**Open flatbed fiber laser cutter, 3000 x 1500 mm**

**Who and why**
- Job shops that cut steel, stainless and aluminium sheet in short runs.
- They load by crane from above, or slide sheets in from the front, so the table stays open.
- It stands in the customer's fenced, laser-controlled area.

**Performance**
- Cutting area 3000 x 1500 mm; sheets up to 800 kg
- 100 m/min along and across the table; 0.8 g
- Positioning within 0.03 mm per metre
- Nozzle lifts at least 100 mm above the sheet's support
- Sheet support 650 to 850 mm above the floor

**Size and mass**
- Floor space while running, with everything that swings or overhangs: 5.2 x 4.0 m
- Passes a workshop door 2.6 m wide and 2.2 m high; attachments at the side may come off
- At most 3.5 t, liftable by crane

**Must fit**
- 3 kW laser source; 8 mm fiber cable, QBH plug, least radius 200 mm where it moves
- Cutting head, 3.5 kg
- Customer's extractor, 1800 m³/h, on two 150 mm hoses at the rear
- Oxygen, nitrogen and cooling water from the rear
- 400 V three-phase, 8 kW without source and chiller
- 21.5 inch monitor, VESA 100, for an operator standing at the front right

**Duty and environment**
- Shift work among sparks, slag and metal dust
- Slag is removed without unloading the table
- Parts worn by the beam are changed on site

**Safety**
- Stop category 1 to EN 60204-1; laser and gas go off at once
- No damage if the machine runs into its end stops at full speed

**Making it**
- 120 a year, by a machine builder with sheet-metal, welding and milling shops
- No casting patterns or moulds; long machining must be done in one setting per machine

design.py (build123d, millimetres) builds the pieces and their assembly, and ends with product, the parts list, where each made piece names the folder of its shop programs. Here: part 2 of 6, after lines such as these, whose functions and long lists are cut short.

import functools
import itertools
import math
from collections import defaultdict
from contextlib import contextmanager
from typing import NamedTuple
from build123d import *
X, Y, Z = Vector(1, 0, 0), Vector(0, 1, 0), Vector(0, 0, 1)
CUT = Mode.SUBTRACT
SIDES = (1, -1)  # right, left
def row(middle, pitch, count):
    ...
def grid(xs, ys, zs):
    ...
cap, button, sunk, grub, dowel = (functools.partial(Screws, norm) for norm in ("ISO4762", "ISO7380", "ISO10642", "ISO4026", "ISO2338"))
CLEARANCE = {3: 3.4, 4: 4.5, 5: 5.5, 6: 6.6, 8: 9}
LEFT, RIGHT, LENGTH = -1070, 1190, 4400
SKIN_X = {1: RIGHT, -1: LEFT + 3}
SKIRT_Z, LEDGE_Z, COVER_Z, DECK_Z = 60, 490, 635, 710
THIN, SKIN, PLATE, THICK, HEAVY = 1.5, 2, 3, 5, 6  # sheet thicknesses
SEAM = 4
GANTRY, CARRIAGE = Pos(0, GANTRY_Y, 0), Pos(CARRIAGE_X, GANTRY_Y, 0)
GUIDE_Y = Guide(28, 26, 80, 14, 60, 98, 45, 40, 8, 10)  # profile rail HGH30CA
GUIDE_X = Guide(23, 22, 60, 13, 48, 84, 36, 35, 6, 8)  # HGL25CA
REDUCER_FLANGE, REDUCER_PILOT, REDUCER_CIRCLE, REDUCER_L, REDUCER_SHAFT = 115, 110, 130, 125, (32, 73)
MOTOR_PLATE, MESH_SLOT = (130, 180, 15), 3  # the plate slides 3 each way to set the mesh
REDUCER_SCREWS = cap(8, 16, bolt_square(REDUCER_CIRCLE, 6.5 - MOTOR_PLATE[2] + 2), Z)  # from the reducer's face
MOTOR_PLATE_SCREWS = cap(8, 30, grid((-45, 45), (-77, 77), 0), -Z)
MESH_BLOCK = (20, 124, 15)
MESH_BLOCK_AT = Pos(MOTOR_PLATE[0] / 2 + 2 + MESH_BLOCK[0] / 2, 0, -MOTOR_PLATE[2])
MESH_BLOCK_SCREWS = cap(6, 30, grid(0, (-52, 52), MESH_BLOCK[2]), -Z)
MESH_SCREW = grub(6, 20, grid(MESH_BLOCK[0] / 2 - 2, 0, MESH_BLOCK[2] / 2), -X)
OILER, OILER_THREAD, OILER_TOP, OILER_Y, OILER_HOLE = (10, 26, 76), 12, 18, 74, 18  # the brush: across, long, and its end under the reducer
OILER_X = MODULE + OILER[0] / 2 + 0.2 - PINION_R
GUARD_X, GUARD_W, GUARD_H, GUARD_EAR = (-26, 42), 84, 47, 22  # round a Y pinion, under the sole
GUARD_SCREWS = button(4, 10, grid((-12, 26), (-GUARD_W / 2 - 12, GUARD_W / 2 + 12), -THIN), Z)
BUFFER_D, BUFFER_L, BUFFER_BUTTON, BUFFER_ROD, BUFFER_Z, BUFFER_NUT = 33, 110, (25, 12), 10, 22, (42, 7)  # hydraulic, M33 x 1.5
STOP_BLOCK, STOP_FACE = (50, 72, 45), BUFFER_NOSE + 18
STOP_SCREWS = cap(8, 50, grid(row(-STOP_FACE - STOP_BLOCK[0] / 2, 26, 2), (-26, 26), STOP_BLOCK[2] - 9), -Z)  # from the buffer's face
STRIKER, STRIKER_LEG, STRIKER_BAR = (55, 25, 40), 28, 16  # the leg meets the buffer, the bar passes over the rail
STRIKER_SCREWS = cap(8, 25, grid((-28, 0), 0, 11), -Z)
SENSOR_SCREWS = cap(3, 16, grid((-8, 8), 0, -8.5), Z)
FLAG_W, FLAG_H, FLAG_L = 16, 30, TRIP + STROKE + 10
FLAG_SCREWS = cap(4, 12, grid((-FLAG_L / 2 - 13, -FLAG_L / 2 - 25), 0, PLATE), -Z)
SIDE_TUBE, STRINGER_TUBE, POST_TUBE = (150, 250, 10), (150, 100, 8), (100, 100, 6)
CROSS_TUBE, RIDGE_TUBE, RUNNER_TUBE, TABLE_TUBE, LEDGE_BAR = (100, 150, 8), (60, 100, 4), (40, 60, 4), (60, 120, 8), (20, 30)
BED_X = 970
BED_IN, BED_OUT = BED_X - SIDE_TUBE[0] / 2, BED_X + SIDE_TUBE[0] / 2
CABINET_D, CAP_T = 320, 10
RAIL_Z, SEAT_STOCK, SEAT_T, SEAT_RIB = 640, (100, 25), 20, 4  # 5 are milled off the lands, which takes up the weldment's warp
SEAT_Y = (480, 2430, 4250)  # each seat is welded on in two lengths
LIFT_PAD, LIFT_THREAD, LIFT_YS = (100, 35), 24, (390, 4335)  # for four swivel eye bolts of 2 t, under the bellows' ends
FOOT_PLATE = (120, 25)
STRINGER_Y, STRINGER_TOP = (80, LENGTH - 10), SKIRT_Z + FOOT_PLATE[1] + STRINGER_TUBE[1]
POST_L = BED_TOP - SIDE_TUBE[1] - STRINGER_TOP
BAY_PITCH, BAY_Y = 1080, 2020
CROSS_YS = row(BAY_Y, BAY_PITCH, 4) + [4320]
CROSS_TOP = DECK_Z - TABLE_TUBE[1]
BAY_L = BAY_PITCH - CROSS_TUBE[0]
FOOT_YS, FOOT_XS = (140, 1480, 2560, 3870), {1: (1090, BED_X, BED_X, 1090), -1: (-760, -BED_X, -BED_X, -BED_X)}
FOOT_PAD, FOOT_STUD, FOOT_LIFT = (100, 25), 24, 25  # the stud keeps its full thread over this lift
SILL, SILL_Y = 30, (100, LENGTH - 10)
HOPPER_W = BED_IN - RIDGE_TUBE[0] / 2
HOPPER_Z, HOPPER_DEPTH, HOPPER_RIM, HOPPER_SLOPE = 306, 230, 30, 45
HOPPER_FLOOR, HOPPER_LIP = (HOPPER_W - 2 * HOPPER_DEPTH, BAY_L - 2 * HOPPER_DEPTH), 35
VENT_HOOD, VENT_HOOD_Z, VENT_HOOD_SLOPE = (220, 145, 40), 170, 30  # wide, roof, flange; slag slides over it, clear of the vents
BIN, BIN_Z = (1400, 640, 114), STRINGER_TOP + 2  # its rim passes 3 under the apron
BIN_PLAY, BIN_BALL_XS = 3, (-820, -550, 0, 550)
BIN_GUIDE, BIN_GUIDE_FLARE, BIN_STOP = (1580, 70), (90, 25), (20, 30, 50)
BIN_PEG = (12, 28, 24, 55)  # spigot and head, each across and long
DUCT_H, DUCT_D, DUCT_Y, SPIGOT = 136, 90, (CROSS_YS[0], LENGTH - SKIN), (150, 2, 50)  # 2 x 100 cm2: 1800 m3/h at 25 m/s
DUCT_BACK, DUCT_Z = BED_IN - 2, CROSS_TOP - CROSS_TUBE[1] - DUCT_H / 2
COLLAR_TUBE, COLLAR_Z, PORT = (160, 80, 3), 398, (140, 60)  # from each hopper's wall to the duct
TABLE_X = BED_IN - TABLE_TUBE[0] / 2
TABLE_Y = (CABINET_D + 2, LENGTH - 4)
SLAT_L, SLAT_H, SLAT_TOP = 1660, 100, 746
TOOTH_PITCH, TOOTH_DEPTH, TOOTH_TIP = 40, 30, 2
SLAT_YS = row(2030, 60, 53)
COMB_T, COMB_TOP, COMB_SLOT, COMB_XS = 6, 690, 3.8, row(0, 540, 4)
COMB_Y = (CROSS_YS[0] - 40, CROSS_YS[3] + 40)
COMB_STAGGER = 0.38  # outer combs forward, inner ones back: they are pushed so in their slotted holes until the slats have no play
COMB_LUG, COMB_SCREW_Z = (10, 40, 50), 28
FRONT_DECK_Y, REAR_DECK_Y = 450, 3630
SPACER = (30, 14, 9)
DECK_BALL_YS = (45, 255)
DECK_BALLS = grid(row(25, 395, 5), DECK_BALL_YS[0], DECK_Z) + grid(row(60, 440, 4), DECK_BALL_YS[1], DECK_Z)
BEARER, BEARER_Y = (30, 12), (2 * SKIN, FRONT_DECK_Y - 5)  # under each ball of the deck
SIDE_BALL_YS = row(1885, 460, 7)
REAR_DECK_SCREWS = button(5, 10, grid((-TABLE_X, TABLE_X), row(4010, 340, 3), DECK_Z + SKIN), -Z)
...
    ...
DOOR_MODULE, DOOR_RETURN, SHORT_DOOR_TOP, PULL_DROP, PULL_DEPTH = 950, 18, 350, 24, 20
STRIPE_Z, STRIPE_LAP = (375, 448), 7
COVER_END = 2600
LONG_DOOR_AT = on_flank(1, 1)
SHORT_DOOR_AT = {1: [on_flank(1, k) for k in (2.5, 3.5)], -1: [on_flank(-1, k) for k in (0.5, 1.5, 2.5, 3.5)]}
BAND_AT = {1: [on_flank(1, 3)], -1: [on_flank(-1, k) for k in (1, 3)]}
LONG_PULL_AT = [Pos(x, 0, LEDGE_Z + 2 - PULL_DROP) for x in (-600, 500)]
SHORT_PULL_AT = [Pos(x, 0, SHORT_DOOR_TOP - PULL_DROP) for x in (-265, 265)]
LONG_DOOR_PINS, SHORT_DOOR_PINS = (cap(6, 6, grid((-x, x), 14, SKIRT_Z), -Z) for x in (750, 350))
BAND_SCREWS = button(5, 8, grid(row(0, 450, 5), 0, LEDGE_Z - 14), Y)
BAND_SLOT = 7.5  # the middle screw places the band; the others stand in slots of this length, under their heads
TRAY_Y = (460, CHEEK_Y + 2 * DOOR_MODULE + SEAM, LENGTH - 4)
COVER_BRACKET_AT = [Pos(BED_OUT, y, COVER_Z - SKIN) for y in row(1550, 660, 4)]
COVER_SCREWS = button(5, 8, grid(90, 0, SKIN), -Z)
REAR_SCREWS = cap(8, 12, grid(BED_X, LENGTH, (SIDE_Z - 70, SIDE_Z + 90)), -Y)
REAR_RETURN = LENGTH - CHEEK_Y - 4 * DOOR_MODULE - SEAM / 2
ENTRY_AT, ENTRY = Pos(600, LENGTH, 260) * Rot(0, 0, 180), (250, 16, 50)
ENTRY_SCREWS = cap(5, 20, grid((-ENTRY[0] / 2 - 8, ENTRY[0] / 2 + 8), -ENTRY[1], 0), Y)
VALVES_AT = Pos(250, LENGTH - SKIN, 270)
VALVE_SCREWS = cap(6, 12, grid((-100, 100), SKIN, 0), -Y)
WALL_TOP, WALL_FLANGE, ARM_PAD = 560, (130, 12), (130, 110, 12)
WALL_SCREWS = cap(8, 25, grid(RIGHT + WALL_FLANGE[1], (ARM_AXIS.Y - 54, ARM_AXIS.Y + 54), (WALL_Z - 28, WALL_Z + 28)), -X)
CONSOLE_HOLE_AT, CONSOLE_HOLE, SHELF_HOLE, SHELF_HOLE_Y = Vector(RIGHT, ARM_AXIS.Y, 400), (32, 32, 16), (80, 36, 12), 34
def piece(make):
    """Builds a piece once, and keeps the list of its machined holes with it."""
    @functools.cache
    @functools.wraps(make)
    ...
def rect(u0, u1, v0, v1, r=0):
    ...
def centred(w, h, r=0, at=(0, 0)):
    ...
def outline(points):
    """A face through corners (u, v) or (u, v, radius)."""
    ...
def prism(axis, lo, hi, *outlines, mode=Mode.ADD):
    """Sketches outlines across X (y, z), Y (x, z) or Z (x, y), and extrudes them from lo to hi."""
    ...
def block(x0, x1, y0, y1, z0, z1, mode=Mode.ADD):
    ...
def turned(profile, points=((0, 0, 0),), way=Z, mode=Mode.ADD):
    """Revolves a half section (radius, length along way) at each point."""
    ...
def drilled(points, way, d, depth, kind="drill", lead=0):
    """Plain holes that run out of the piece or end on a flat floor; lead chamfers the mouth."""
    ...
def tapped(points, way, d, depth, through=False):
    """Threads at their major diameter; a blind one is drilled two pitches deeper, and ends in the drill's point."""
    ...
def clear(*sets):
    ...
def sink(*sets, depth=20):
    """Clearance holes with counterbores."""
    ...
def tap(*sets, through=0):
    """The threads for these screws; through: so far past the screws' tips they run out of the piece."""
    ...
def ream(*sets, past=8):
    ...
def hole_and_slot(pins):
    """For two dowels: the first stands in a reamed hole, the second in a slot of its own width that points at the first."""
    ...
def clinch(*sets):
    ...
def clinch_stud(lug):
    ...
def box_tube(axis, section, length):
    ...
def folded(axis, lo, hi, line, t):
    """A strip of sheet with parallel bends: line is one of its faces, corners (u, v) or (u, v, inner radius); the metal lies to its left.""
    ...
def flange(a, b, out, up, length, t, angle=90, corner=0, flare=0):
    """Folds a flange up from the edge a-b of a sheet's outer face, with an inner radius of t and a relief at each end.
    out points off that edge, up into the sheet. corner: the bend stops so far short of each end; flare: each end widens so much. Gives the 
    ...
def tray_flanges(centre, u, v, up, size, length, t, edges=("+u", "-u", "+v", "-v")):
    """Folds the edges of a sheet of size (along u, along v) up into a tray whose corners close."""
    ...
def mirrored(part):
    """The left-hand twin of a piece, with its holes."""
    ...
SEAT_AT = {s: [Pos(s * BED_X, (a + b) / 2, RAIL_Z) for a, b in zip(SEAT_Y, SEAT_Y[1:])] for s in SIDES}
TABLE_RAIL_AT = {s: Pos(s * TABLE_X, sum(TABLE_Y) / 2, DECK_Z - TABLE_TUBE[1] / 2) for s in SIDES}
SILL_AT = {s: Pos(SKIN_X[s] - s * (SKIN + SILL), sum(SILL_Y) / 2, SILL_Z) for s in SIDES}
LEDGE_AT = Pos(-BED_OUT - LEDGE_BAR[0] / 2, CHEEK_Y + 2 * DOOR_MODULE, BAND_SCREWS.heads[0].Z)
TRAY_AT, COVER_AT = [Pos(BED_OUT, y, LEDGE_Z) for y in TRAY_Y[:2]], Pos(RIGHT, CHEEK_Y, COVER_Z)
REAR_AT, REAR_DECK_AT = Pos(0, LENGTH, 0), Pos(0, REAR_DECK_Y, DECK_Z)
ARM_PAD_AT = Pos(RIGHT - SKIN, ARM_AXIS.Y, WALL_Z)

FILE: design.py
def vented_tube(axis, section, length, way):
    """A tube that welds close at both ends breathes through a hole in one wall."""
    box_tube(axis, section, length)
    drilled([-way * section[way == Z] / 2], way, 6, 2 * section[2])


@piece
def make_post():
    with BuildPart() as p:
        vented_tube(Z, POST_TUBE, POST_L, Y)
    return p.part


@piece
def make_upper_cross_member():
    with BuildPart() as p:
        vented_tube(X, CROSS_TUBE, 2 * BED_IN, Z)
    return p.part


@piece
def make_lower_cross_member():
    with BuildPart() as p:
        vented_tube(X, POST_TUBE, 2 * BED_IN, Z)
    return p.part


@piece
def make_ridge():
    with BuildPart() as p:
        vented_tube(Y, RIDGE_TUBE, BAY_L, Z)
    return p.part


@piece
def make_bin_runner():
    with BuildPart() as p:
        vented_tube(X, RUNNER_TUBE, 2 * BED_IN, Z)
        tapped(grid(BIN_BALL_XS, 0, RUNNER_TUBE[1] / 2), -Z, 8, RUNNER_TUBE[2] + 1, True)
    return p.part


@piece
def make_bin_guide():
    """Its flared end leads the bin in."""
    with BuildPart() as p:
        (length, h), (run, flare) = BIN_GUIDE, BIN_GUIDE_FLARE
        folded(Z, -h / 2, h / 2, [(-length, flare), (run - length, 0), (0, 0)], PLATE)
    return p.part


@piece
def make_bin_stop():
    with BuildPart() as p:
        prism(Z, 0, BIN_STOP[2], centred(*BIN_STOP[:2]))
    return p.part


@piece
def make_bin_peg():
    """Stands loose in the left stringer, and keeps a bin from rolling out until it is lifted."""
    d, length, head, h = BIN_PEG
    with BuildPart() as p:
        turned([(0, -length), (d / 2 - 1, -length), (d / 2, 1 - length), (d / 2, 0), (head / 2, 0), (head / 2, h - 1), (head / 2 - 1, h), (0, h)])
    return p.part


@piece
def make_rear_bearer():
    with BuildPart() as p:
        vented_tube(X, REAR_BEARER, 2 * TABLE_X - TABLE_TUBE[0], Z)
    return p.part


@piece
def make_table_rail():
    with BuildPart() as p:
        box_tube(Y, TABLE_TUBE, TABLE_Y[1] - TABLE_Y[0])
        tapped([h - TABLE_RAIL_AT[1].position for h in grid(TABLE_X, SIDE_BALL_YS, DECK_Z)], -Z, 8, 10, True)
        tap(REAR_DECK_SCREWS.seen_from(TABLE_RAIL_AT[1]), through=2)
    return p.part


def rail_seat(side, rear):
    """Milled after welding; rail and rack are pushed against the two flanks of its rib while their screws are tightened."""
    at, half = SEAT_AT[side][rear], (SEAT_Y[rear + 1] - SEAT_Y[rear]) / 2
    rib_x = [side * (x - BED_X) for x in (Y_RAIL_X + GUIDE_Y.rail_w / 2, Y_RACK_BACK)]
    rib_y = [max(-half, min(half, y - at.position.Y)) for y in row(Y_RAIL_MID, Y_RAIL_L, 2)]
    here = lambda screws: screws._replace(heads=[h for h in screws.heads if abs(h.Y) < half])
    prism(Z, -SEAT_T, 0, centred(SEAT_STOCK[0], 2 * half))
    block(*rib_x, *rib_y, 0, SEAT_RIB)
    sets = [Y_RAIL_SCREWS.at(Y_RAIL_AT[side]), rack_screws(Y_RACK_L).at(Y_RACK_AT[side]), STOP_SCREWS.at(Y_STOP_AT[side][rear]), FLAG_SCREWS.at(Y_FLAG_AT[side][rear])]
    tap(*(here(s.seen_from(at)) for s in sets), through=15)
    ream(here(rack_pins(Y_RACK_L).at(Y_RACK_AT[side]).seen_from(at)), past=12)  # drilled and reamed through the fitted rack


@piece
def make_right_rail_seat():
    with BuildPart() as p:
        rail_seat(1, 0)
    return p.part


@piece
def make_left_rail_seat():
    with BuildPart() as p:
        rail_seat(-1, 0)
    return p.part


@piece
def make_right_rear_seat():
    with BuildPart() as p:
        rail_seat(1, 1)
    return p.part


@piece
def make_left_rear_seat():
    with BuildPart() as p:
        rail_seat(-1, 1)
    return p.part


@piece
def make_lifting_pad():
    with BuildPart() as p:
        prism(Z, 0, LIFT_PAD[1], centred(LIFT_PAD[0], LIFT_PAD[0]))
        tapped(grid(0, 0, LIFT_PAD[1]), -Z, LIFT_THREAD, LIFT_PAD[1], True)
    return p.part


def foot_plate(side):
    """Lies under the stringer and carries the sill; the foot goes into either thread."""
    xs = sorted({x - side * BED_X for x in FOOT_XS[side]}, key=lambda x: side * x)
    ends = sorted((xs[0] - side * STRINGER_TUBE[0] / 2, SILL_AT[side].position.X - side * BED_X))
    prism(Z, 0, FOOT_PLATE[1], rect(*ends, -FOOT_PLATE[0] / 2, FOOT_PLATE[0] / 2))
    tapped(grid(xs, 0, 0), Z, FOOT_STUD, FOOT_PLATE[1], True)


@piece
def make_right_foot_plate():
    with BuildPart() as p:
        foot_plate(1)
    return p.part


@piece
def make_left_foot_plate():
    with BuildPart() as p:
        foot_plate(-1)
    return p.part


def door_pins(side):
    return [SHORT_DOOR_PINS.at(at) for at in SHORT_DOOR_AT[side]] + [LONG_DOOR_PINS.at(LONG_DOOR_AT)] * (side > 0)


def sill(side):
    """The angle on which the side doors stand."""
    half = (SILL_Y[1] - SILL_Y[0]) / 2
    prism(Y, -half, half, [(side * u, v) for u, v in ((0, 0), (SILL, 0), (SILL, THICK), (THICK, THICK), (THICK, SILL), (0, SILL))])
    tap(*(s.seen_from(SILL_AT[side]) for s in door_pins(side)), through=1)


@piece
def make_right_sill():
    with BuildPart() as p:
        sill(1)
    return p.part


@piece
def make_left_sill():
    with BuildPart() as p:
        sill(-1)
    return p.part


@piece
def make_left_ledge():
    with BuildPart() as p:
        prism(Y, -2 * DOOR_MODULE, 2 * DOOR_MODULE, centred(*LEDGE_BAR))
        tap(*(BAND_SCREWS.at(at).seen_from(LEDGE_AT) for at in BAND_AT[-1]))
    return p.part


@piece
def make_cable_tray():
    """The floor of the cable way; the long door's magnets hold on its outer flange."""
    w, length = RIGHT - PULL_DEPTH - BED_OUT, TRAY_Y[1] - TRAY_Y[0]
    with BuildPart() as p:
        folded(Y, 0, length, [(w, -36), (w, 0), (0, 0), (0, -50)], PLATE)
        prism(Z, -PLATE, 0, centred(*TRAY_HOLE, (TRAY_HOLE_AT.X - BED_OUT, TRAY_HOLE_AT.Y - TRAY_Y[0])), mode=CUT)  # fiber and tubes come up here
    return p.part


@piece
def make_chain_tray():
    w = RIGHT - SKIN - BED_OUT
    with BuildPart() as p:
        folded(Y, 0, TRAY_Y[2] - TRAY_Y[1], [(w, -28), (w, 0), (0, 0), (0, -50)], THICK)
        tap(BAND_SCREWS.at(BAND_AT[1][0]).seen_from(TRAY_AT[1]), chain_screws(Y_CHAIN, False).seen_from(TRAY_AT[1]), through=1)
    return p.part


@piece
def make_cover_bracket():
    with BuildPart() as p:
        folded(Y, -20, 20, [(115, 0), (0, 0), (0, -60)], THICK)
        tap(COVER_SCREWS, through=1)
    return p.part


ARM_STUB_L = RIGHT - SKIN - ARM_PAD[2] - BED_OUT


@piece
def make_arm_stub():
    with BuildPart() as p:
        vented_tube(X, POST_TUBE, ARM_STUB_L, Z)
    return p.part


@piece
def make_arm_pad():
    with BuildPart() as p:
        prism(X, -ARM_PAD[2], 0, centred(*ARM_PAD[:2], 6))
        tap(WALL_SCREWS.seen_from(ARM_PAD_AT), through=3)
    return p.part


@piece
def make_hopper():
    """A ring with four sloping walls, whose corners are welded; the vents open into the collar."""
    (w, length), slant = HOPPER_FLOOR, HOPPER_DEPTH / math.sin(math.radians(HOPPER_SLOPE))
    with BuildPart() as p:
        prism(Z, 0, PLATE, outline(centred(w, length)) - outline(centred(w - 2 * HOPPER_LIP, length - 2 * HOPPER_LIP, 10)))
        for out, along, reach, half in ((X, Y, w, length), (-X, Y, w, length), (Y, X, length, w), (-Y, X, length, w)):
            middle, half = out * reach / 2, half / 2 - 1
            a, b, way, inward = flange(middle - along * half, middle + along * half, out, Z, slant, PLATE, HOPPER_SLOPE, corner=2 * PLATE, flare=HOPPER_DEPTH - 2)
            flange(a + along * 20, b - along * 20, way, inward, HOPPER_RIM, PLATE, 90 - HOPPER_SLOPE)
        wall = Plane((w / 2, 0, 0), Y, Vector(1, 0, -1))
        extrude([wall * outline(centred(PORT[0], 24, 12, (0, v))) for v in row((COLLAR_Z - HOPPER_Z) * slant / HOPPER_DEPTH, 32, 3)], PLATE, dir=-wall.z_dir, mode=CUT)
    return p.part


HOPPER_X = BED_IN - HOPPER_W / 2
VENT_HOOD_AT = Pos(HOPPER_FLOOR[0] / 2, 0, 0) * Rot(0, -HOPPER_SLOPE, 0) * Pos(VENT_HOOD_Z / math.sin(math.radians(HOPPER_SLOPE)), 0, PLATE)


@piece
def make_vent_hood():
    """Its flange lies on the hopper's wall, above the vents."""
    with BuildPart() as p:
        (w, roof, foot), rise = VENT_HOOD, math.radians(HOPPER_SLOPE - VENT_HOOD_SLOPE)
        folded(Y, -w / 2, w / 2, [(-roof * math.cos(rise), roof * math.sin(rise)), (0, 0), (foot, 0)], PLATE)
    return p.part


@piece
def make_apron():
    """Covers the bin between and round two hoppers' outlets, so that the fan draws through the table and not from below."""
    with BuildPart() as p:
        prism(Z, -SKIN, 0, centred(BIN[0] + 20, BIN[1] + 20, 10))
        prism(Z, -SKIN, 0, *(centred(*(size - 2 * HOPPER_LIP + 10 for size in HOPPER_FLOOR), 10, (s * HOPPER_X, 0)) for s in SIDES), mode=CUT)
    return p.part


DUCT_L = DUCT_Y[1] - DUCT_Y[0]
COLLAR_L = DUCT_BACK - DUCT_D - (BED_IN - HOPPER_DEPTH) - (COLLAR_Z - HOPPER_Z)
SPIGOTS_AT = grid([s * (DUCT_BACK - DUCT_D / 2) for s in SIDES], LENGTH, DUCT_Z)


def on_duct(side, y):
    """The duct's pieces have x downward, and z outward from the lid's face."""
    return Pos(0, y, DUCT_Z) * Rot(0, 0, 90 - 90 * side) * Pos(DUCT_BACK, 0, 0) * Rot(0, 90, 0)


def duct_channel(length):
    folded(Y, -length / 2, length / 2, [(-DUCT_H / 2, -PLATE), (-DUCT_H / 2, -DUCT_D), (DUCT_H / 2, -DUCT_D), (DUCT_H / 2, -PLATE)], PLATE)


@piece
def make_duct_section():
    """One bay long, with the port for the hopper's collar."""
    end = BAY_PITCH / 2
    with BuildPart() as p:
        duct_channel(BAY_PITCH)
        prism(Z, -DUCT_D, PLATE - DUCT_D, centred(*PORT[::-1], 10, (DUCT_Z - COLLAR_Z, 0)), mode=CUT)
        prism(X, -DUCT_H, DUCT_H, *([(s * end, -PLATE), (s * end, -2 * PLATE), (s * (end - PLATE), -PLATE)] for s in SIDES), mode=CUT)  # clears the lid's bend
    return p.part


@piece
def make_duct_tail():
    with BuildPart() as p:
        duct_channel(DUCT_Y[1] - CROSS_YS[3])
    return p.part


@piece
def make_duct_lid():
    with BuildPart() as p:
        folded(X, -DUCT_H / 2, DUCT_H / 2, [(DUCT_L, 0), (-PLATE, 0), (-PLATE, -DUCT_D)], PLATE)
    return p.part


@piece
def make_collar():
    """Its mitre, through the origin, lies on the hopper's wall."""
    w, h, wall = COLLAR_TUBE
    with BuildPart() as p:
        prism(X, -h, COLLAR_L, outline(centred(w, h, 2 * wall)) - outline(centred(w - 2 * wall, h - 2 * wall, wall)))
        prism(Y, -w, w, [(-h, -h), (h, h), (-h, h)], mode=CUT)
    return p.part


@piece
def make_spigot():
    with BuildPart() as p:
        turned(rect(SPIGOT[0] / 2 - SPIGOT[1], SPIGOT[0] / 2, 0, SPIGOT[2]), way=Y)
    return p.part


@piece
def make_slag_bin():
    with BuildPart() as p:
        prism(Z, 0, SKIN, centred(*BIN[:2]))
        tray_flanges((0, 0, 0), X, Y, Z, BIN, BIN[2], SKIN)
        prism(X, -BIN[0], BIN[0], centred(120, 30, 15, (0, BIN[2] - 35)), mode=CUT)  # hand holds
    return p.part


COMB_AT = [Pos(x, COMB_Y[0] + way * COMB_STAGGER, CROSS_TOP) for x, way in zip(COMB_XS, (-1, 1, 1, -1))]
COMB_SCREWS = cap(8, 16, grid([x - COMB_T / 2 for x in COMB_XS if x > 0], CROSS_YS[:4], CROSS_TOP + COMB_SCREW_Z), X)


@piece
def make_comb():
    floor, top = SLAT_TOP - SLAT_H - CROSS_TOP, COMB_TOP - CROSS_TOP
    with BuildPart() as p:
        prism(X, -COMB_T / 2, COMB_T / 2, rect(0, COMB_Y[1] - COMB_Y[0], 0, top))
        slot = [(-COMB_SLOT, top), (-COMB_SLOT / 2, top - 4), (-COMB_SLOT / 2, floor), (COMB_SLOT / 2, floor), (COMB_SLOT / 2, top - 4), (COMB_SLOT, top)]
        prism(X, -COMB_T, COMB_T, *([(y - COMB_Y[0] + u, v) for u, v in slot] for y in SLAT_YS), mode=CUT)
        prism(X, -COMB_T, COMB_T, *(centred(CLEARANCE[8] + 6, CLEARANCE[8], CLEARANCE[8] / 2, (y - COMB_Y[0], COMB_SCREW_Z)) for y in CROSS_YS[:4]), mode=CUT)
    return p.part


@piece
def make_comb_lug():
    """Welded on three sides; its face is left bare, so that comb, slats and sheet are earthed for the height sensor."""
    with BuildPart() as p:
        prism(Z, 0, COMB_LUG[2], centred(*COMB_LUG[:2]))
        tapped(grid(-COMB_LUG[0] / 2, 0, COMB_SCREW_Z), X, 8, COMB_LUG[0], True)
    return p.part


@piece
def make_slat():
    """The teeth stand a quarter pitch off centre, so that slats laid in turn about are staggered."""
    root, tips = SLAT_H - TOOTH_DEPTH, row(TOOTH_PITCH / 4, TOOTH_PITCH, int(SLAT_L // TOOTH_PITCH))
    teeth = [corner for x in reversed(tips) for corner in ((x + TOOTH_TIP / 2, SLAT_H), (x - TOOTH_TIP / 2, SLAT_H), (x - TOOTH_PITCH / 2, root))]
    with BuildPart() as p:
        prism(Y, -PLATE / 2, PLATE / 2, [(-SLAT_L / 2, 0), (SLAT_L / 2, 0), (SLAT_L / 2, root), *teeth, (-SLAT_L / 2, root)])
    return p.part


@piece
def make_burn_plate():
    """A cap that takes the beam where it would strike a cross member."""
    half, span = CROSS_TUBE[0] / 2 + PLATE + 0.5, COMB_XS[1] - COMB_XS[0] - COMB_T - 24
    with BuildPart() as p:
        folded(X, -span / 2, span / 2, [(half, -17), (half, PLATE), (-half, PLATE), (-half, -17)], PLATE)
    return p.part


@piece
def make_ridge_plate():
    """The same cap for a ridge and the hoppers' rims beside it."""
    with BuildPart() as p:
        half, span = RIDGE_TUBE[0] / 2 + 3 * PLATE, BAY_L - 20
        folded(Y, -span / 2, span / 2, [(half, -17), (half, PLATE), (-half, PLATE), (-half, -17)], PLATE)
    return p.part


@piece
def make_spacer():
    r, h, bore = SPACER[0] / 2, SPACER[1], SPACER[2] / 2
    with BuildPart() as p:
        turned([(bore, 0), (r, 0), (r, h - 1), (r - 1, h), (bore, h)])
    return p.part


@piece
def make_rear_deck():
    length = LENGTH - REAR_DECK_Y
    with BuildPart() as p:
        prism(Z, 0, SKIN, rect(2 - BED_IN, BED_IN - 2, 0, length, 4))
        flange((-SLAT_L / 2 + 4, 0, SKIN), (SLAT_L / 2 - 4, 0, SKIN), -Y, -Z, 18, SKIN)
        clear(REAR_DECK_SCREWS.seen_from(REAR_DECK_AT))
    return p.part


@piece
def make_rear_panel():
    left = SKIN_X[-1]
    with BuildPart() as p:
        prism(Y, -SKIN, 0, [(left, SKIRT_Z), (RIGHT, SKIRT_Z), (RIGHT, LEDGE_Z), (BED_OUT, LEDGE_Z), (BED_OUT, DECK_Z, 10), (-BED_OUT, DECK_Z, 10), (-BED_OUT, LEDGE_Z), (left, LEDGE_Z)])
        for side in SIDES:
            flange((SKIN_X[side], 0, SKIRT_Z), (SKIN_X[side], 0, LEDGE_Z), side * X, -Y, REAR_RETURN, SKIN)
            clear(*(s.on_side(side).seen_from(REAR_AT) for s in (REAR_SCREWS, Y_BELLOWS_FIXED[1])))
        prism(Y, -SKIN, 0, *(centred(DUCT_D - 2 * PLATE, DUCT_H - 14, 10, (at.X, at.Z)) for at in SPIGOTS_AT), mode=CUT)
        prism(Y, -SKIN, 0, centred(ENTRY[0] - 18, ENTRY[2] - 16, 6, (ENTRY_AT.position.X, ENTRY_AT.position.Z)), mode=CUT)
        clinch(ENTRY_SCREWS.at(ENTRY_AT).seen_from(REAR_AT))
        clear(VALVE_SCREWS.at(VALVES_AT).seen_from(REAR_AT))
    return p.part


# ================================================================ flank covers: x along the flank, y inward
def side_door(modules, top, pins, pulls):
    """Stands on two pins of the sill; the magnets in its pulls hold it at the top."""
    half = (modules * DOOR_MODULE - SEAM) / 2
    prism(Y, 0, SKIN, rect(-half, half, SKIRT_Z, top))
    flange((6 - half, 0, SKIRT_Z), (half - 6, 0, SKIRT_Z), -Z, Y, DOOR_RETURN + 6, SKIN)
    for end in SIDES:
        flange((end * half, 0, SKIRT_Z + 6), (end * half, 0, SHORT_DOOR_TOP - 6), end * X, Y, DOOR_RETURN, SKIN)
    drilled(pins.heads, Z, 12, SKIN)
    prism(Y, 0, SKIN, *(centred(*LATCH, 3, (at.position.X, at.position.Z)) for at in pulls), mode=CUT)
    clear(*(LATCH_SCREWS.at(at) for at in pulls))


STRIPE_HALF = DOOR_MODULE - SEAM / 2 - 9


@piece
def make_long_door():
    with BuildPart() as p:
        side_door(2, LEDGE_Z + 2, LONG_DOOR_PINS, LONG_PULL_AT)
        prism(Y, 0, SKIN, rect(-STRIPE_HALF, STRIPE_HALF, *STRIPE_Z, 2), mode=CUT)
    return p.part


@piece
def make_short_door():
    with BuildPart() as p:
        side_door(1, SHORT_DOOR_TOP, SHORT_DOOR_PINS, SHORT_PULL_AT)
    return p.part


@piece
def make_flank_band():
    """Its lower edge steps back behind the doors."""
    half, low, wide = DOOR_MODULE - SEAM / 2, SHORT_DOOR_TOP + SEAM, CLEARANCE[BAND_SCREWS.d]
    with BuildPart() as p:
        folded(X, -half, half, [(0, LEDGE_Z), (0, low), (PULL_DEPTH, low), (PULL_DEPTH, low - 42)], SKIN)
        prism(Y, 0, SKIN, rect(-STRIPE_HALF, STRIPE_HALF, *STRIPE_Z, 2), mode=CUT)
        clear(BAND_SCREWS._replace(heads=[h for h in BAND_SCREWS.heads if h.X == 0]))
        prism(Y, 0, SKIN, *(centred(BAND_SLOT, wide, wide / 2, (h.X, h.Z)) for h in BAND_SCREWS.heads if h.X != 0), mode=CUT)
    return p.part


@piece
def make_flank_trim():
    """Closes the long slot from behind, on bonding tape."""
    with BuildPart() as p:
        prism(Y, 0, SKIN, rect(-STRIPE_HALF - STRIPE_LAP, STRIPE_HALF + STRIPE_LAP, STRIPE_Z[0] - STRIPE_LAP, STRIPE_Z[1] + STRIPE_LAP, 3))
    return p.part


@piece
def make_cable_cover():
    with BuildPart() as p:
        folded(Y, 0, COVER_END - CHEEK_Y, [(0, LEDGE_Z + 2 + SEAM - COVER_Z, 0), (0, 0, 6), (BED_OUT + 3 - RIGHT, 0)], SKIN)
        clear(*(COVER_SCREWS.at(at).seen_from(COVER_AT) for at in COVER_BRACKET_AT))
    return p.part


# ================================================================ front cabinet
@piece
def make_fascia():
    """Front face and deck in one; the recess runs out at the left."""
    low, high = RECESS_Z
    with BuildPart() as p:
        prism(Y, 0, SKIN, [(LEFT, SKIRT_Z), (RIGHT, SKIRT_Z), (RIGHT, DECK_Z), (LEFT, DECK_Z), (LEFT, high), (RECESS_X, high, RECESS_R), (RECESS_X, low, RECESS_R), (LEFT, low)])
        flange((LEFT, 0, DECK_Z), (RIGHT, 0, DECK_Z), Z, Y, FRONT_DECK_Y, SKIN)
        prism(Z, DECK_Z - SKIN, DECK_Z, rect(LEFT, -SLAT_L / 2, CABINET_D, FRONT_DECK_Y), rect(SLAT_L / 2, RIGHT, CABINET_D, FRONT_DECK_Y), mode=CUT)
        prism(Z, DECK_Z - SKIN, DECK_Z, rect(DECK_NOSE_X, RIGHT, CABINET_D - DECK_NOSE_H, CABINET_D), mode=CUT)
        drilled(DECK_BALLS, -Z, CLEARANCE[8], SKIN)
        drilled([LIFT_HOLE], -Z, 32, SKIN)
    return p.part


@piece
def make_deck_nose():
    """Butt welded to the deck, and ground flush."""
    with BuildPart() as p:
        rear = CABINET_D + SKIN
        folded(X, DECK_NOSE_X, RIGHT, [(rear, DECK_Z - DECK_NOSE_H), (rear, DECK_Z, DECK_NOSE_R), (CABINET_D - DECK_NOSE_H, DECK_Z)], SKIN)
    return p.part


@piece
def make_deck_bearer():
    """Leads a ball's load to the door frame and the cabinet's back, and props the deck's rear edge; the ball goes into either thread."""
    with BuildPart() as p:
        prism(Y, *BEARER_Y, rect(-BEARER[0] / 2, BEARER[0] / 2, -BEARER[1], 0))
        tapped(grid(0, DECK_BALL_YS, 0), -Z, 8, BEARER[1], True)
    return p.part


def bearer_notches():
    return [centred(BEARER[0] + 2, 2 * BEARER[1], 0, (ball.X, DECK_Z - SKIN)) for ball in DECK_BALLS]


@piece
def make_recess_liner():
    """The wall of the recess, welded between fascia and door frame."""
    low, high = RECESS_Z
    with BuildPart() as p:
        folded(Y, SKIN, RECESS_D, [(LEFT + SKIN, high), (RECESS_X, high, RECESS_R), (RECESS_X, low, RECESS_R), (LEFT + SKIN, low)], SKIN)
    return p.part

@piece
def make_door_frame():
    with BuildPart() as p:
        prism(Y, RECESS_D, RECESS_D + PLATE, outline(rect(LEFT + SKIN, RIGHT - SKIN, RECESS_Z[0] - 15, DECK_Z - SKIN)) - outline(rect(*OPENING_X, *OPENING_Z, 15)))
        prism(Y, RECESS_D, RECESS_D + PLATE, *bearer_notches(), mode=CUT)
        clinch(TRIM_SCREWS)
        clinch_stud(EARTH_AT["door frame"])
        clear(*(DOOR_HINGE_SCREWS.at(at) for at in DOOR_HINGE_AT), *(STAY_SCREWS.at(at) for at in STAY_AT))
    return p.part


@piece
def make_front_trim():
    low, high, r = RECESS_Z[0] + 1, RECESS_Z[1] - 1, RECESS_R - 1
    with BuildPart() as p:
        prism(Y, RECESS_D - SKIN, RECESS_D, outline([(LEFT, low), (RECESS_X - 1, low, r), (RECESS_X - 1, high, r), (LEFT, high)]) - outline(rect(*OPENING_X, *OPENING_Z, 15)))
        w, h = DIAMOND[0] / 2, DIAMOND[1] / 2
        prism(Y, 0, RECESS_D, *([(x - w, z), (x, z - h), (x + w, z), (x, z + h)] for x in PATTERN_XS for z in DIAMOND_ZS), mode=CUT)
        drilled(grid(PATTERN_XS, 0, [z - DOT_DROP for z in DIAMOND_ZS]), Y, DOT, RECESS_D)
        clear(TRIM_SCREWS, *(DOOR_HINGE_SCREWS.at(at) for at in DOOR_HINGE_AT), *(STAY_SCREWS.at(at) for at in STAY_AT))
    return p.part


@piece
def make_front_door():
    (left, right), (low, high), r = DOOR_X, DOOR_Z, (DOOR_SLOT_Z[1] - DOOR_SLOT_Z[0]) / 2
    with BuildPart() as p:
        prism(Y, 0, SKIN, [(left, low), (right, low, DOOR_R), (right, high, DOOR_R), (left, high)])
        flange((left + 6, 0, high), (right - DOOR_R - 5, 0, high), Z, Y, DOOR_D, SKIN)
        flange((left, 0, low + 25), (left, 0, high - 6), -X, Y, DOOR_D, SKIN)
        flange((right, 0, low + DOOR_R + 5), (right, 0, high - DOOR_R - 5), X, Y, DOOR_D, SKIN)
        (z0, z1), (x0, x3), (x1, x2) = DOOR_SLOT_Z, DOOR_SLOT_X, DOOR_BRIDGE
        prism(Y, 0, SKIN, [(x0, z0, r), (x1, z0), (x1, z1), (x0, z1, r)], [(x2, z0), (x3, z0, r), (x3, z1, r), (x2, z1)], mode=CUT)
        prism(Y, 0, SKIN, *(centred(*LATCH, 3, (at.position.X, at.position.Z)) for at in DOOR_LATCH_AT), mode=CUT)
        clear(*(LATCH_SCREWS.at(at) for at in DOOR_LATCH_AT))
    return p.part


@piece
def make_door_trim():
    with BuildPart() as p:
        prism(Y, 0, SKIN, rect(DOOR_SLOT_X[0] - STRIPE_LAP, DOOR_SLOT_X[1] + STRIPE_LAP, DOOR_SLOT_Z[0] - 25, DOOR_SLOT_Z[1] + STRIPE_LAP, 3))
    return p.part


CHEEK_AT = {1: Pos(RIGHT, 0, 0), -1: Pos(LEFT, 0, 0)}


@piece
def make_right_cheek():
    rear, top = CHEEK_Y - SEAM / 2, DECK_Z - SKIN
    with BuildPart() as p:
        prism(X, -SKIN, 0, [(SKIN, SKIRT_Z), (rear, SKIRT_Z), (rear, COVER_Z), (CABINET_D, COVER_Z), (CABINET_D, top, DECK_NOSE_R), (SKIN, top, SKIN)])
        flange((0, CABINET_D + 6, COVER_Z), (0, rear, COVER_Z), Z, -X, RIGHT - BED_OUT - 3, SKIN)
        prism(X, -SKIN, 0, rect(*SWITCH_Y, *SWITCH_Z, 15), mode=CUT)
        drilled([CONSOLE_HOLE_AT - X * RIGHT], -X, CONSOLE_HOLE[0], SKIN)
        clear(*(s.seen_from(CHEEK_AT[1]) for s in (CHEEK_SCREWS[1], WALL_SCREWS)))
    return p.part


@piece
def make_left_cheek():
    rear, top, fan = CHEEK_Y - SEAM / 2, DECK_Z - SKIN, FAN_AT.position
    with BuildPart() as p:
        notch = [(SKIN, RECESS_Z[1]), (RECESS_D, RECESS_Z[1]), (RECESS_D, RECESS_Z[0]), (SKIN, RECESS_Z[0])]
        prism(X, 0, SKIN, [(SKIN, SKIRT_Z), (rear, SKIRT_Z), (rear, LEDGE_Z), (CABINET_D, LEDGE_Z), (CABINET_D, top), (SKIN, top, SKIN), *notch])
        prism(X, 0, SKIN, *(centred(90, 6, 3, (fan.Y, z)) for z in row(fan.Z, 11, 9)), mode=CUT)
        clear(*(s.seen_from(CHEEK_AT[-1]) for s in (CHEEK_SCREWS[-1], FAN_SCREWS.at(FAN_AT))))
    return p.part


SWITCH_AT = Pos(SWITCH_X, sum(SWITCH_Y) / 2, sum(SWITCH_Z) / 2)
BUTTONS_AT = [STOP_BUTTON_AT, KEY_SWITCH_AT, *PUSH_BUTTONS_AT]


@piece
def make_switch_box():
    size = (SWITCH_Y[1] - SWITCH_Y[0] + 2 * SKIN, SWITCH_Z[1] - SWITCH_Z[0] + 2 * SKIN)
    with BuildPart() as p:
        prism(X, -SKIN, 0, centred(*size))
        tray_flanges((-SKIN, 0, 0), Y, Z, X, size, RIGHT - SWITCH_X, SKIN)
        drilled([b - SWITCH_AT.position for b in BUTTONS_AT], -X, BUTTON_HOLE, 2 * SKIN)
        drilled([ISOLATOR_AT.position - SWITCH_AT.position], X, 14, SKIN)
        clear(ISOLATOR_SCREWS.at(ISOLATOR_AT).seen_from(SWITCH_AT))
    return p.part


@piece
def make_switch_plate():
    at = SWITCH_AT.position
    with BuildPart() as p:
        prism(X, 0, SKIN, rect(SWITCH_Y[0] + 4 - at.Y, SWITCH_Y[1] - 4 - at.Y, SWITCH_PLATE_Z[0] - at.Z, SWITCH_PLATE_Z[1] - at.Z, 6))
        drilled([b - at for b in BUTTONS_AT], -X, BUTTON_HOLE, SKIN)
    return p.part


@piece
def make_cabinet_back():
    left, right, top = LEFT + SKIN, RIGHT - SKIN, DECK_Z - SKIN
    with BuildPart() as p:
        prism(Y, CABINET_D - PLATE, CABINET_D, rect(left, right, STRINGER_TOP, top))
        flange((left + 1, CABINET_D, STRINGER_TOP), (FLOOR_X, CABINET_D, STRINGER_TOP), -Z, -Y, CABINET_D - FLOOR_Y, PLATE)
        for x, out in ((left, -X), (right, X)):
            flange((x, CABINET_D, STRINGER_TOP + 30), (x, CABINET_D, top - 20), out, -Y, 30, PLATE)
        prism(Y, CABINET_D - PLATE, CABINET_D, *(centred(*size, (at.X, at.Z)) for size, at in ((LOOM_HOLE, LOOM_HOLE_AT), (SERVICE_HOLE, SERVICE_HOLE_AT))), mode=CUT)
        prism(Y, CABINET_D - PLATE, CABINET_D, *bearer_notches(), rect(DECK_NOSE_X - 1, right, top - DECK_NOSE_R, top), mode=CUT)
        prism(Z, STRINGER_TOP, STRINGER_TOP + PLATE, centred(60, 24, 8, (BED_X - 15, EARTH_AT["bed"].position.Y)), mode=CUT)
        prism(Z, STRINGER_TOP, STRINGER_TOP + PLATE, *(centred(8, 120, 4, (x, FILTER_AT.position.Y)) for x in row(FILTER_AT.position.X, 20, 16)), mode=CUT)  # air leaves under the drives
        clear(*(s.on_side(side) for side in SIDES for s in (BACK_SCREWS, FLOOR_SCREWS, Y_BELLOWS_FIXED[0])))
        clinch(BACKPLATE_SCREWS, FILTER_SCREWS.at(FILTER_AT), *CHEEK_SCREWS.values())
        clinch_stud(EARTH_AT["cabinet back"])
    return p.part


@piece
def make_floor_pan():
    """The door frame and the right cheek close its two open sides."""
    with BuildPart() as p:
        right, gap = RIGHT - SKIN - 1, PLATE + 0.3
        prism(Z, PAN_Z, PAN_Z + PLATE, rect(FLOOR_X, right, FLOOR_Y, CABINET_D))
        prism(Z, PAN_Z, PAN_Z + PLATE, centred(2 * gap, 2 * gap, 0, (FLOOR_X, CABINET_D)), mode=CUT)
        flange((FLOOR_X, FLOOR_Y, PAN_Z), (FLOOR_X, CABINET_D - gap, PAN_Z), -X, Z, STRINGER_TOP + PLATE - PAN_Z, PLATE, corner=3 * PLATE - gap)
        flange((FLOOR_X + gap, CABINET_D, PAN_Z), (right, CABINET_D, PAN_Z), Y, Z, STRINGER_TOP - PAN_Z, PLATE, corner=3 * PLATE - gap)
    return p.part


PANEL_DEVICES = {"Servo drive": (DRIVE, DRIVE_XS), "Z servo drive": (Z_DRIVE, [Z_DRIVE_X]), "Computer": (COMPUTER, [COMPUTER_X]), "Height controller": (HEIGHT_UNIT, [HEIGHT_UNIT_X]), "Line filter": (FILTER, [FILTER_X])}
DEVICE_SCREWS = {name: [tab_screws(size).at(on_panel(x)) for x in xs] for name, (size, xs) in PANEL_DEVICES.items()}


@piece
def make_backplate():
    at = on_panel(0)
    with BuildPart() as p:
        prism(Y, 0, PLATE, rect(*BACKPLATE_X, BACKPLATE_Z[0] - PANEL_Z, BACKPLATE_Z[1] - PANEL_Z, 5))
        clear(BACKPLATE_SCREWS.seen_from(at))
        clinch(*(s.seen_from(at) for s in (DIN_SCREWS, WIRE_DUCT_SCREWS, *sum(DEVICE_SCREWS.values(), []))))
        clinch_stud(at.inverse() * EARTH_AT["backplate"])
        drilled(BOARD_SCREWS.at(BOARD_AT).seen_from(at).heads, Y, 4.2, 2 * STANDOFF_L)
    return p.part


@piece
def make_io_board():
    with BuildPart() as p:
        prism(Z, 0, BOARD_T, centred(*BOARD, BOARD_R))
        drilled(BOARD_SCREWS.heads, -Z, 3.2, BOARD_T)
    return p.part


# ================================================================ gantry
SOLE_AT = {s: Pos(s * Y_RAIL_X, 0, SOLE_Z) for s in SIDES}
SADDLE_AT = {s: Pos(s * Y_RAIL_X, RIB_MID, BEAM_Z) for s in SIDES}
END_PLATE_AT = {s: Pos(s * (BEAM_HALF + END_PLATE_T / 2), 0, BEAM_Z) for s in SIDES}
END_COVER_AT = {s: Pos(s * GANTRY_X, 0, 0) for s in SIDES}
FOOT_COVER_AT = {s: Pos(s * SOLE_X[0], 0, 0) for s in SIDES}
BEAM_AT, TROUGH_AT = Pos(0, 0, BEAM_Z), Pos(0, TROUGH_MID, TROUGH_Z)
HEAD_BOX_AT = Pos(RIGHT, HEAD_BOX_Y[0], TROUGH_Z)


def drive_seat(drive, oiler):
    """The threads for a motor plate and its mesh block, and the hole for its oiler."""
    drilled([oiler.position], -Z, OILER_HOLE, MOTOR_PLATE[2] + SOLE_T)
    tap(MOTOR_PLATE_SCREWS.at(drive), MESH_BLOCK_SCREWS.at(drive * MESH_BLOCK_AT), through=6)


@piece
def make_right_sole():
    """Stands on two guide blocks, and carries ribs and drive. With end cover, mesh block, guard and oiler off, the drive slides out toward the flank."""
    at, r = SOLE_AT[1], PINION_HOLE / 2
    (inner, outer), (front, rear), end = (x - Y_RAIL_X for x in SOLE_X), SOLE_Y, Y_PINION_X - r - Y_RAIL_X
    slot = [(outer, Y_PINION_Y - r, 4), (end, Y_PINION_Y - r, r - 5), (end, Y_PINION_Y + r, r - 5), (outer, Y_PINION_Y + r, 4)]
    with BuildPart() as p:
        prism(Z, 0, SOLE_T, [(inner, front, 4), (outer, front, 4), *slot, (outer, rear, 4), (inner, rear, 4)])
        sink(*(s.seen_from(at) for s in (SOLE_SCREWS, *(Y_BLOCK_SCREWS.at(b) for b in Y_BLOCK_AT[1]), *(STRIKER_SCREWS.at(b) for b in Y_STRIKER_AT[1]))))
        drive_seat(at.inverse() * Y_DRIVE_AT[1], at.inverse() * Y_OILER_AT[1])
        drilled([SOLE_CABLE_HOLE - at.position], -Z, 20, SOLE_T)
        tap(END_COVER_SCREWS.seen_from(at), FOOT_FRONT_SCREW.seen_from(at), GUARD_SCREWS.at(GUARD_AT[1]).seen_from(at), *(SENSOR_SCREWS.at(s).seen_from(at) for s in Y_SENSOR_AT[1]))
    return p.part


@piece
def make_left_sole():
    with BuildPart() as p:
        mirrored(make_right_sole())
    return p.part


@piece
def make_side_rib():
    at = SIDE_RIB_AT[1][0]
    with BuildPart() as p:
        prism(X, -RIB_T / 2, RIB_T / 2, centred(RIB_Y[1] - RIB_Y[0], RIB_H))
        drilled(grid(RIB_T / 2, 0, 0), -X, RIB_WINDOW, RIB_T, "bore")
        tap(SOLE_SCREWS.seen_from(at), SADDLE_SCREWS.seen_from(at))
        tap(FOOT_COVER_SCREWS.seen_from(at), through=12)
    return p.part


@piece
def make_cross_rib():
    at = CROSS_RIB_AT[1]
    with BuildPart() as p:
        prism(Y, -RIB_T / 2, RIB_T / 2, centred(RIB_XS[1] - RIB_XS[0] - RIB_T - 1, RIB_H))
        drilled(grid(0, RIB_T / 2, 0), -Y, RIB_WINDOW, RIB_T, "bore")
        tap(SOLE_SCREWS.seen_from(at), SADDLE_SCREWS.seen_from(at))
    return p.part


@piece
def make_right_saddle():
    """The seat of the beam."""
    at = SADDLE_AT[1]
    with BuildPart() as p:
        prism(Z, -SOLE_T, 0, rect(SOLE_X[0] - Y_RAIL_X, SOLE_X[1] - Y_RAIL_X, RIB_Y[0] - RIB_MID, RIB_Y[1] - RIB_MID, 4))
        sink(SADDLE_SCREWS.seen_from(at))
        tap(BEAM_SCREWS.seen_from(at), through=6)
        ream(BEAM_PIN.seen_from(at))
        tap(END_COVER_SCREWS.seen_from(at))
    return p.part


@piece
def make_left_saddle():
    with BuildPart() as p:
        mirrored(make_right_saddle())
    return p.part


def beam_section(stock=0):
    """Outline and voids of the extrusion, in (y, height): eight webs round a central tube, thick under the lands, which carry the machining stock."""
    (f0, f1), t, top, land, rail, low = BEAM_FLANGE, BEAM_FLANGE_T, BEAM_TOP - BEAM_Z, LAND_Z - BEAM_Z + stock, X_TOP_RAIL_Y, X_FRONT_RAIL_Z - BEAM_Z
    front, rear, face = BEAM_FRONT, BEAM_REAR, FRONT_LAND_Y - stock
    seat, high, proud = GUIDE_X.rail_w / 2 - stock, LAND_Z - BEAM_Z + X_SHOULDER, FRONT_LAND_Y - X_SHOULDER
    outer = [(f0, -stock), (f1, -stock), (f1, t), (rear, t), (rear, top - t), (f1, top - t), (f1, top), (rail + 25, top), (rail + 25, high), (rail + seat, high), (rail + seat, land), (rail - 25, land), (rail - 25, top),
             (front + X_RACK_LAND, top), (front + X_RACK_LAND, land), (front, land), (front, low + 15), (face, low + 15), (face, low - seat), (proud, low - seat), (proud, low - 20), (front, low - 20), (front, t), (f0, t)]
    centre, core, tube = Vector((front + rear) / 2, top / 2), 26, 32
    polar = lambda r, k: centre + Vector(r, 0).rotate(Axis.Z, 45 * k)
    wall = Vector((rear - front) / 2 - BEAM_WALL, top / 2 - BEAM_WALL)
    rim = [centre + Vector(wall.X * u, wall.Y * v) for u, v in ((1, 0), (1, 1), (0, 1), (-1, 1), (-1, 0), (-1, -1), (0, -1), (1, -1))]
    voids = [[polar(core, k) for k in range(8)]]
    for k in range(8):
        a, b, c, d = polar(tube, k), rim[k], rim[(k + 1) % 8], polar(tube, k + 1)
        in_a, in_b = (22, BEAM_WEB / 2) if k % 2 else (BEAM_WEB / 2, 22)  # the corners stay solid for the end screws
        along, inner = (c - b).normalized(), (d - a).normalized()
        corner, web = (b, a) if k % 2 else (c, d)
        knee = corner + (web - corner).normalized() * 26 + Z.cross(web - corner).normalized() * (BEAM_WEB / 2) * (-1 if k % 2 else 1)
        edge = [b + along * in_a, c - along * in_b]
        voids.append([a + inner * BEAM_WEB / 2, *([knee, *edge] if k % 2 else [*edge, knee]), d - inner * BEAM_WEB / 2])
    return outer, [[(round(v.X, 1), round(v.Y, 1)) for v in void] for void in voids]


@piece
def make_beam():
    outer, voids = beam_section()
    with BuildPart() as p:
        prism(X, -BEAM_HALF, BEAM_HALF, Face(outline(outer).outer_wire(), [outline(v).outer_wire() for v in voids]))
        blind = [X_RAIL_SCREWS.at(X_RAIL_AT[0]), rack_screws(X_RACK_L).at(X_RACK_AT), *(END_PLATE_SCREWS.on_side(s) for s in SIDES)]
        tap(*(s.seen_from(BEAM_AT) for s in blind))
        into_void = [X_RAIL_SCREWS.at(X_RAIL_AT[1]), *(STOP_SCREWS.at(at) for at in X_STOP_AT), *(TROUGH_ARM_SCREWS.at(at) for at in TROUGH_ARM_AT), tab_screws(OIL_PUMP, 12).at(OIL_PUMP_AT), tab_screws(SENSOR_BOX, 12).at(SENSOR_BOX_AT)]
        tap(*(s.seen_from(BEAM_AT) for s in into_void), through=4)
        tap(*(FLAG_SCREWS.at(at).seen_from(BEAM_AT) for at in X_FLAG_AT), through=8)
        hole_and_slot(rack_pins(X_RACK_L).at(X_RACK_AT).seen_from(BEAM_AT))  # the slot takes up the rack's hole pitch, and the aluminium's greater growth in warmth
        for side in SIDES:
            clear(BEAM_SCREWS.on_side(side).seen_from(BEAM_AT))
            ream(BEAM_PIN.on_side(side).seen_from(BEAM_AT), past=0)
            drilled([Vector(side * h.X, h.Y, BEAM_TOP - BEAM_Z) for h in BEAM_SCREWS.heads if h.Y > BEAM_REAR], -Z, 16, BEAM_FLANGE_T)  # for the driver and the screw
    return p.part


@piece
def make_end_plate():
    at = END_PLATE_AT[1]
    with BuildPart() as p:
        prism(X, -END_PLATE_T / 2, END_PLATE_T / 2, rect(SKIN + 1, END_UPPER_D - SKIN - 1, 1, END_TOP - SKIN - 1 - BEAM_Z, 4))
        clear(END_PLATE_SCREWS.seen_from(at))
        tap(X_BELLOWS_FIXED.seen_from(at), through=2)
    return p.part


@piece
def make_right_end_cover():
    notch, gap = SOLE_Y[1] + SKIN, SKIN + 0.3
    with BuildPart() as p:
        prism(X, -SKIN, 0, [(0, END_LOW), (notch, END_LOW), (notch, END_NOTCH), (END_COVER_D, END_NOTCH), (END_COVER_D, END_SHOULDER), (END_UPPER_D, END_SHOULDER), (END_UPPER_D, END_TOP), (0, END_TOP)])
        for a, b, out in (((0, END_LOW), (0, END_TOP - gap), -Y), ((gap, END_TOP), (END_UPPER_D - gap, END_TOP), Z), ((END_UPPER_D, END_TOP - gap), (END_UPPER_D, END_SHOULDER + 8), Y),
                          ((END_UPPER_D + 35, END_SHOULDER), (END_COVER_D - gap, END_SHOULDER), Z), ((END_COVER_D, END_SHOULDER - gap), (END_COVER_D, END_NOTCH), Y)):
            flange((0, *a), (0, *b), out, -X, END_RETURN, SKIN, corner=3 * SKIN - gap)
        clear(END_COVER_SCREWS.seen_from(END_COVER_AT[1]))
    return p.part


@piece
def make_left_end_cover():
    with BuildPart() as p:
        mirrored(make_right_end_cover())
    return p.part


@piece
def make_right_foot_cover():
    at, reach, rear = FOOT_COVER_AT[1], GANTRY_X - END_RETURN - 1 - SOLE_X[0], SOLE_Y[1] + SKIN
    with BuildPart() as p:
        folded(Z, END_LOW, BEAM_Z - 1, [(reach, rear), (-SKIN, rear), (-SKIN, 0), (reach, 0)], SKIN)
        prism(Y, 0, rear, [(u - SOLE_X[0], v, r) for u, v, r in ((Y_BELLOWS[0] + PLEAT, END_LOW, 0), (Y_BELLOWS[1] - PLEAT, END_LOW, 0), (Y_BELLOWS[1] - PLEAT, SOLE_Z + 1, 4), (Y_BELLOWS[0] + PLEAT, SOLE_Z + 1, 4))], mode=CUT)
        clear(FOOT_COVER_SCREWS.seen_from(at), FOOT_FRONT_SCREW.seen_from(at))
        clinch(*(s.seen_from(at) for s in Y_BELLOWS_MOVING))
    return p.part


@piece
def make_left_foot_cover():
    with BuildPart() as p:
        mirrored(make_right_foot_cover())
    return p.part


@piece
def make_motor_plate():
    """Its top is the reducer's face."""
    w, length, t = MOTOR_PLATE
    with BuildPart() as p:
        prism(Z, -t, 0, centred(w, length, 8))
        drilled([(0, 0, 0)], -Z, REDUCER_PILOT, t, "bore", lead=0.5)
        prism(Z, -t, 0, *(centred(CLEARANCE[8] + 2 * MESH_SLOT, CLEARANCE[8], CLEARANCE[8] / 2, (h.X, h.Y)) for h in MOTOR_PLATE_SCREWS.heads), mode=CUT)
        sink(REDUCER_SCREWS)
        tapped(grid(OILER_X, (-OILER_Y, OILER_Y), 0), -Z, OILER_THREAD, t, True)  # the oiler goes into either thread
    return p.part


@piece
def make_pinion_guard():
    """Shuts the pinion in from below and from the flank; it is open toward the rack."""
    (inner, outer), inside, gap = GUARD_X, GUARD_W / 2 - THIN, THIN + 0.3
    with BuildPart() as p:
        prism(Z, -GUARD_H, THIN - GUARD_H, rect(*GUARD_X, -GUARD_W / 2, GUARD_W / 2))
        tray_flanges((sum(GUARD_X) / 2, 0, -GUARD_H), X, Y, Z, (outer - inner, GUARD_W), GUARD_H, THIN, ("+v", "-v"))
        flange((outer, 4 - inside, -GUARD_H), (outer, inside - 4, -GUARD_H), X, Z, GUARD_H - 1, THIN, corner=3)
        for s in SIDES:
            flange((inner + gap, s * inside, 0), (outer - gap, s * inside, 0), Z, s * Y, GUARD_EAR, THIN)
        clear(GUARD_SCREWS)
    return p.part


@piece
def make_mesh_block():
    """Its set screw pushes the pinion toward the rack."""
    with BuildPart() as p:
        prism(Z, 0, MESH_BLOCK[2], centred(*MESH_BLOCK[:2]))
        clear(MESH_BLOCK_SCREWS)
        tapped(grid(MESH_BLOCK[0] / 2, 0, MESH_BLOCK[2] / 2), -X, MESH_SCREW.d, MESH_BLOCK[0], True)
    return p.part


@piece
def make_stop_block():
    """Two ring nuts clamp the buffer in its bore."""
    with BuildPart() as p:
        block(-STOP_FACE - STOP_BLOCK[0], -STOP_FACE, -STOP_BLOCK[1] / 2, STOP_BLOCK[1] / 2, 0, STOP_BLOCK[2])
        sink(STOP_SCREWS)
        drilled(grid(-STOP_FACE, 0, BUFFER_Z), -X, BUFFER_D + 0.5, STOP_BLOCK[0])
    return p.part


@piece
def make_striker():
    """Hangs under z = 0 ahead of a guide block, and takes the buffer's blow in its place."""
    (w, t, h), leg = STRIKER, STRIKER_LEG / 2
    with BuildPart() as p:
        prism(Y, -t / 2, t / 2, [(leg - w, 0), (leg, 0), (leg, -h), (-leg, -h), (-leg, -STRIKER_BAR), (leg - w, -STRIKER_BAR)])
        tap(STRIKER_SCREWS)
    return p.part


@piece
def make_flag():
    """The steel vane that a limit switch senses."""
    with BuildPart() as p:
        folded(Y, -FLAG_W / 2, FLAG_W / 2, [(-FLAG_L / 2 - 33, 0), (-FLAG_L / 2 + PLATE, 0), (-FLAG_L / 2 + PLATE, FLAG_H - PLATE), (FLAG_L / 2, FLAG_H - PLATE)], PLATE)
        clear(FLAG_SCREWS)
    return p.part


@piece
def make_trough_arm():
    with BuildPart() as p:
        folded(X, -50, 50, [(TROUGH_Y[1] - BEAM_REAR - 10, 0), (0, 0), (0, -90)], HEAVY)
        clear(TROUGH_ARM_SCREWS)
    return p.part


@piece
def make_trough():
    half = (TROUGH_Y[1] - TROUGH_Y[0]) / 2
    with BuildPart() as p:
        folded(X, *TROUGH_X, [(-half, TROUGH_WALL), (-half, 0), (half, 0), (half, TROUGH_WALL)], PLATE)
        prism(Z, 0, PLATE, centred(*TROUGH_HOLE, (TROUGH_HOLE_X, 0)), mode=CUT)  # the Y motors' cables leave here
        block(TROUGH_RELIEF_X, TROUGH_X[1], half - 3 * PLATE, half, 0, TROUGH_WALL, CUT)  # for the fiber's bend
        clinch(chain_screws(X_CHAIN, False).seen_from(GANTRY * TROUGH_AT))
    return p.part


def head_box_plate(t):
    prism(Z, -t, 0, [(TROUGH_X[1] - 20 - RIGHT, 0), (0, 0, HEAD_BOX_R), (0, HEAD_BOX_Y[1] - HEAD_BOX_Y[0]), (TROUGH_X[1] - 20 - RIGHT, HEAD_BOX_Y[1] - HEAD_BOX_Y[0])])


HEAD_BOX_SCREWS = chain_screws(Y_CHAIN, True).seen_from(GANTRY * HEAD_BOX_AT)


@piece
def make_chain_box_floor():
    with BuildPart() as p:
        head_box_plate(THICK)
        tap(HEAD_BOX_SCREWS, through=1)
    return p.part


@piece
def make_chain_box_lid():
    with BuildPart() as p:
        head_box_plate(PLATE)
        drilled([Vector(h.X, h.Y, 0) for h in HEAD_BOX_SCREWS.heads], -Z, 12, PLATE)  # for the driver and the screw
    return p.part


@piece
def make_chain_box_wall():
    with BuildPart() as p:
        folded(Z, 0, HEAD_BOX_TOP - PLATE - TROUGH_Z, [(TROUGH_X[1] - RIGHT, 0), (0, 0, HEAD_BOX_R - PLATE), (0, HEAD_BOX_Y[1] - HEAD_BOX_Y[0])], PLATE)
    return p.part

# ================================================================ carriage and Z slide
TOP_AT, BASE_AT = Pos(0, BASE_REAR, TOP_Z), Pos(0, BASE_REAR, BASE_Z[0])
SLIDE_AT, HEAD_PLATE_AT = Pos(0, SLIDE_REAR, SLIDE_Z[0]), Pos(0, SLIDE_FRONT, HEAD_PLATE_Z)
MAST_AT, CHAIN_ARM_AT = Pos(0, TOP_REAR, TOP_Z + TOP_T), Pos(0, SLIDE_FRONT, SLIDE_Z[1])
HOOD_AT = Pos(0, 0, HOOD_Z[0])


@piece
def make_carriage_top():
    with BuildPart() as p:
        prism(Z, 0, TOP_T, rect(-CARRIAGE_HALF, CARRIAGE_HALF, 0, TOP_REAR - BASE_REAR))
        sink(*(s.seen_from(TOP_AT) for s in (GUSSET_FOOT_SCREWS, *(X_BLOCK_SCREWS.at(b) for b in X_BLOCK_AT[0]), *(STRIKER_SCREWS.at(b) for b in X_STRIKER_AT))))
        drilled([X_DRIVE_AT.position - TOP_AT.position], -Z, PINION_HOLE + 4, MOTOR_PLATE[2] + TOP_T, "bore")
        drive_seat(TOP_AT.inverse() * X_DRIVE_AT, TOP_AT.inverse() * X_OILER_AT)
        drilled([h - TOP_AT.position for h in TOP_OIL_HOLES], -Z, 6, TOP_T)
        drilled([h - TOP_AT.position for h in TOP_CABLE_HOLES], -Z, 14, TOP_T)
        tap(MAST_SCREWS.seen_from(TOP_AT), through=10)
        tap(BASE_SCREWS.seen_from(TOP_AT), *(SENSOR_SCREWS.at(s).seen_from(TOP_AT) for s in X_SENSOR_AT))
    return p.part


@piece
def make_gusset():
    at = GUSSET_AT[1]
    with BuildPart() as p:
        prism(X, -GUSSET_T / 2, GUSSET_T / 2, [(0, 0), (GUSSET_L, 0), (GUSSET_L, 25, 6), (30, GUSSET_H, 6), (0, GUSSET_H)])
        tap(GUSSET_FOOT_SCREWS.seen_from(at), GUSSET_SCREWS.seen_from(at))
        tap(HOOD_SIDE_SCREWS.seen_from(at), X_BELLOWS_MOVING.seen_from(at), through=10)
    return p.part
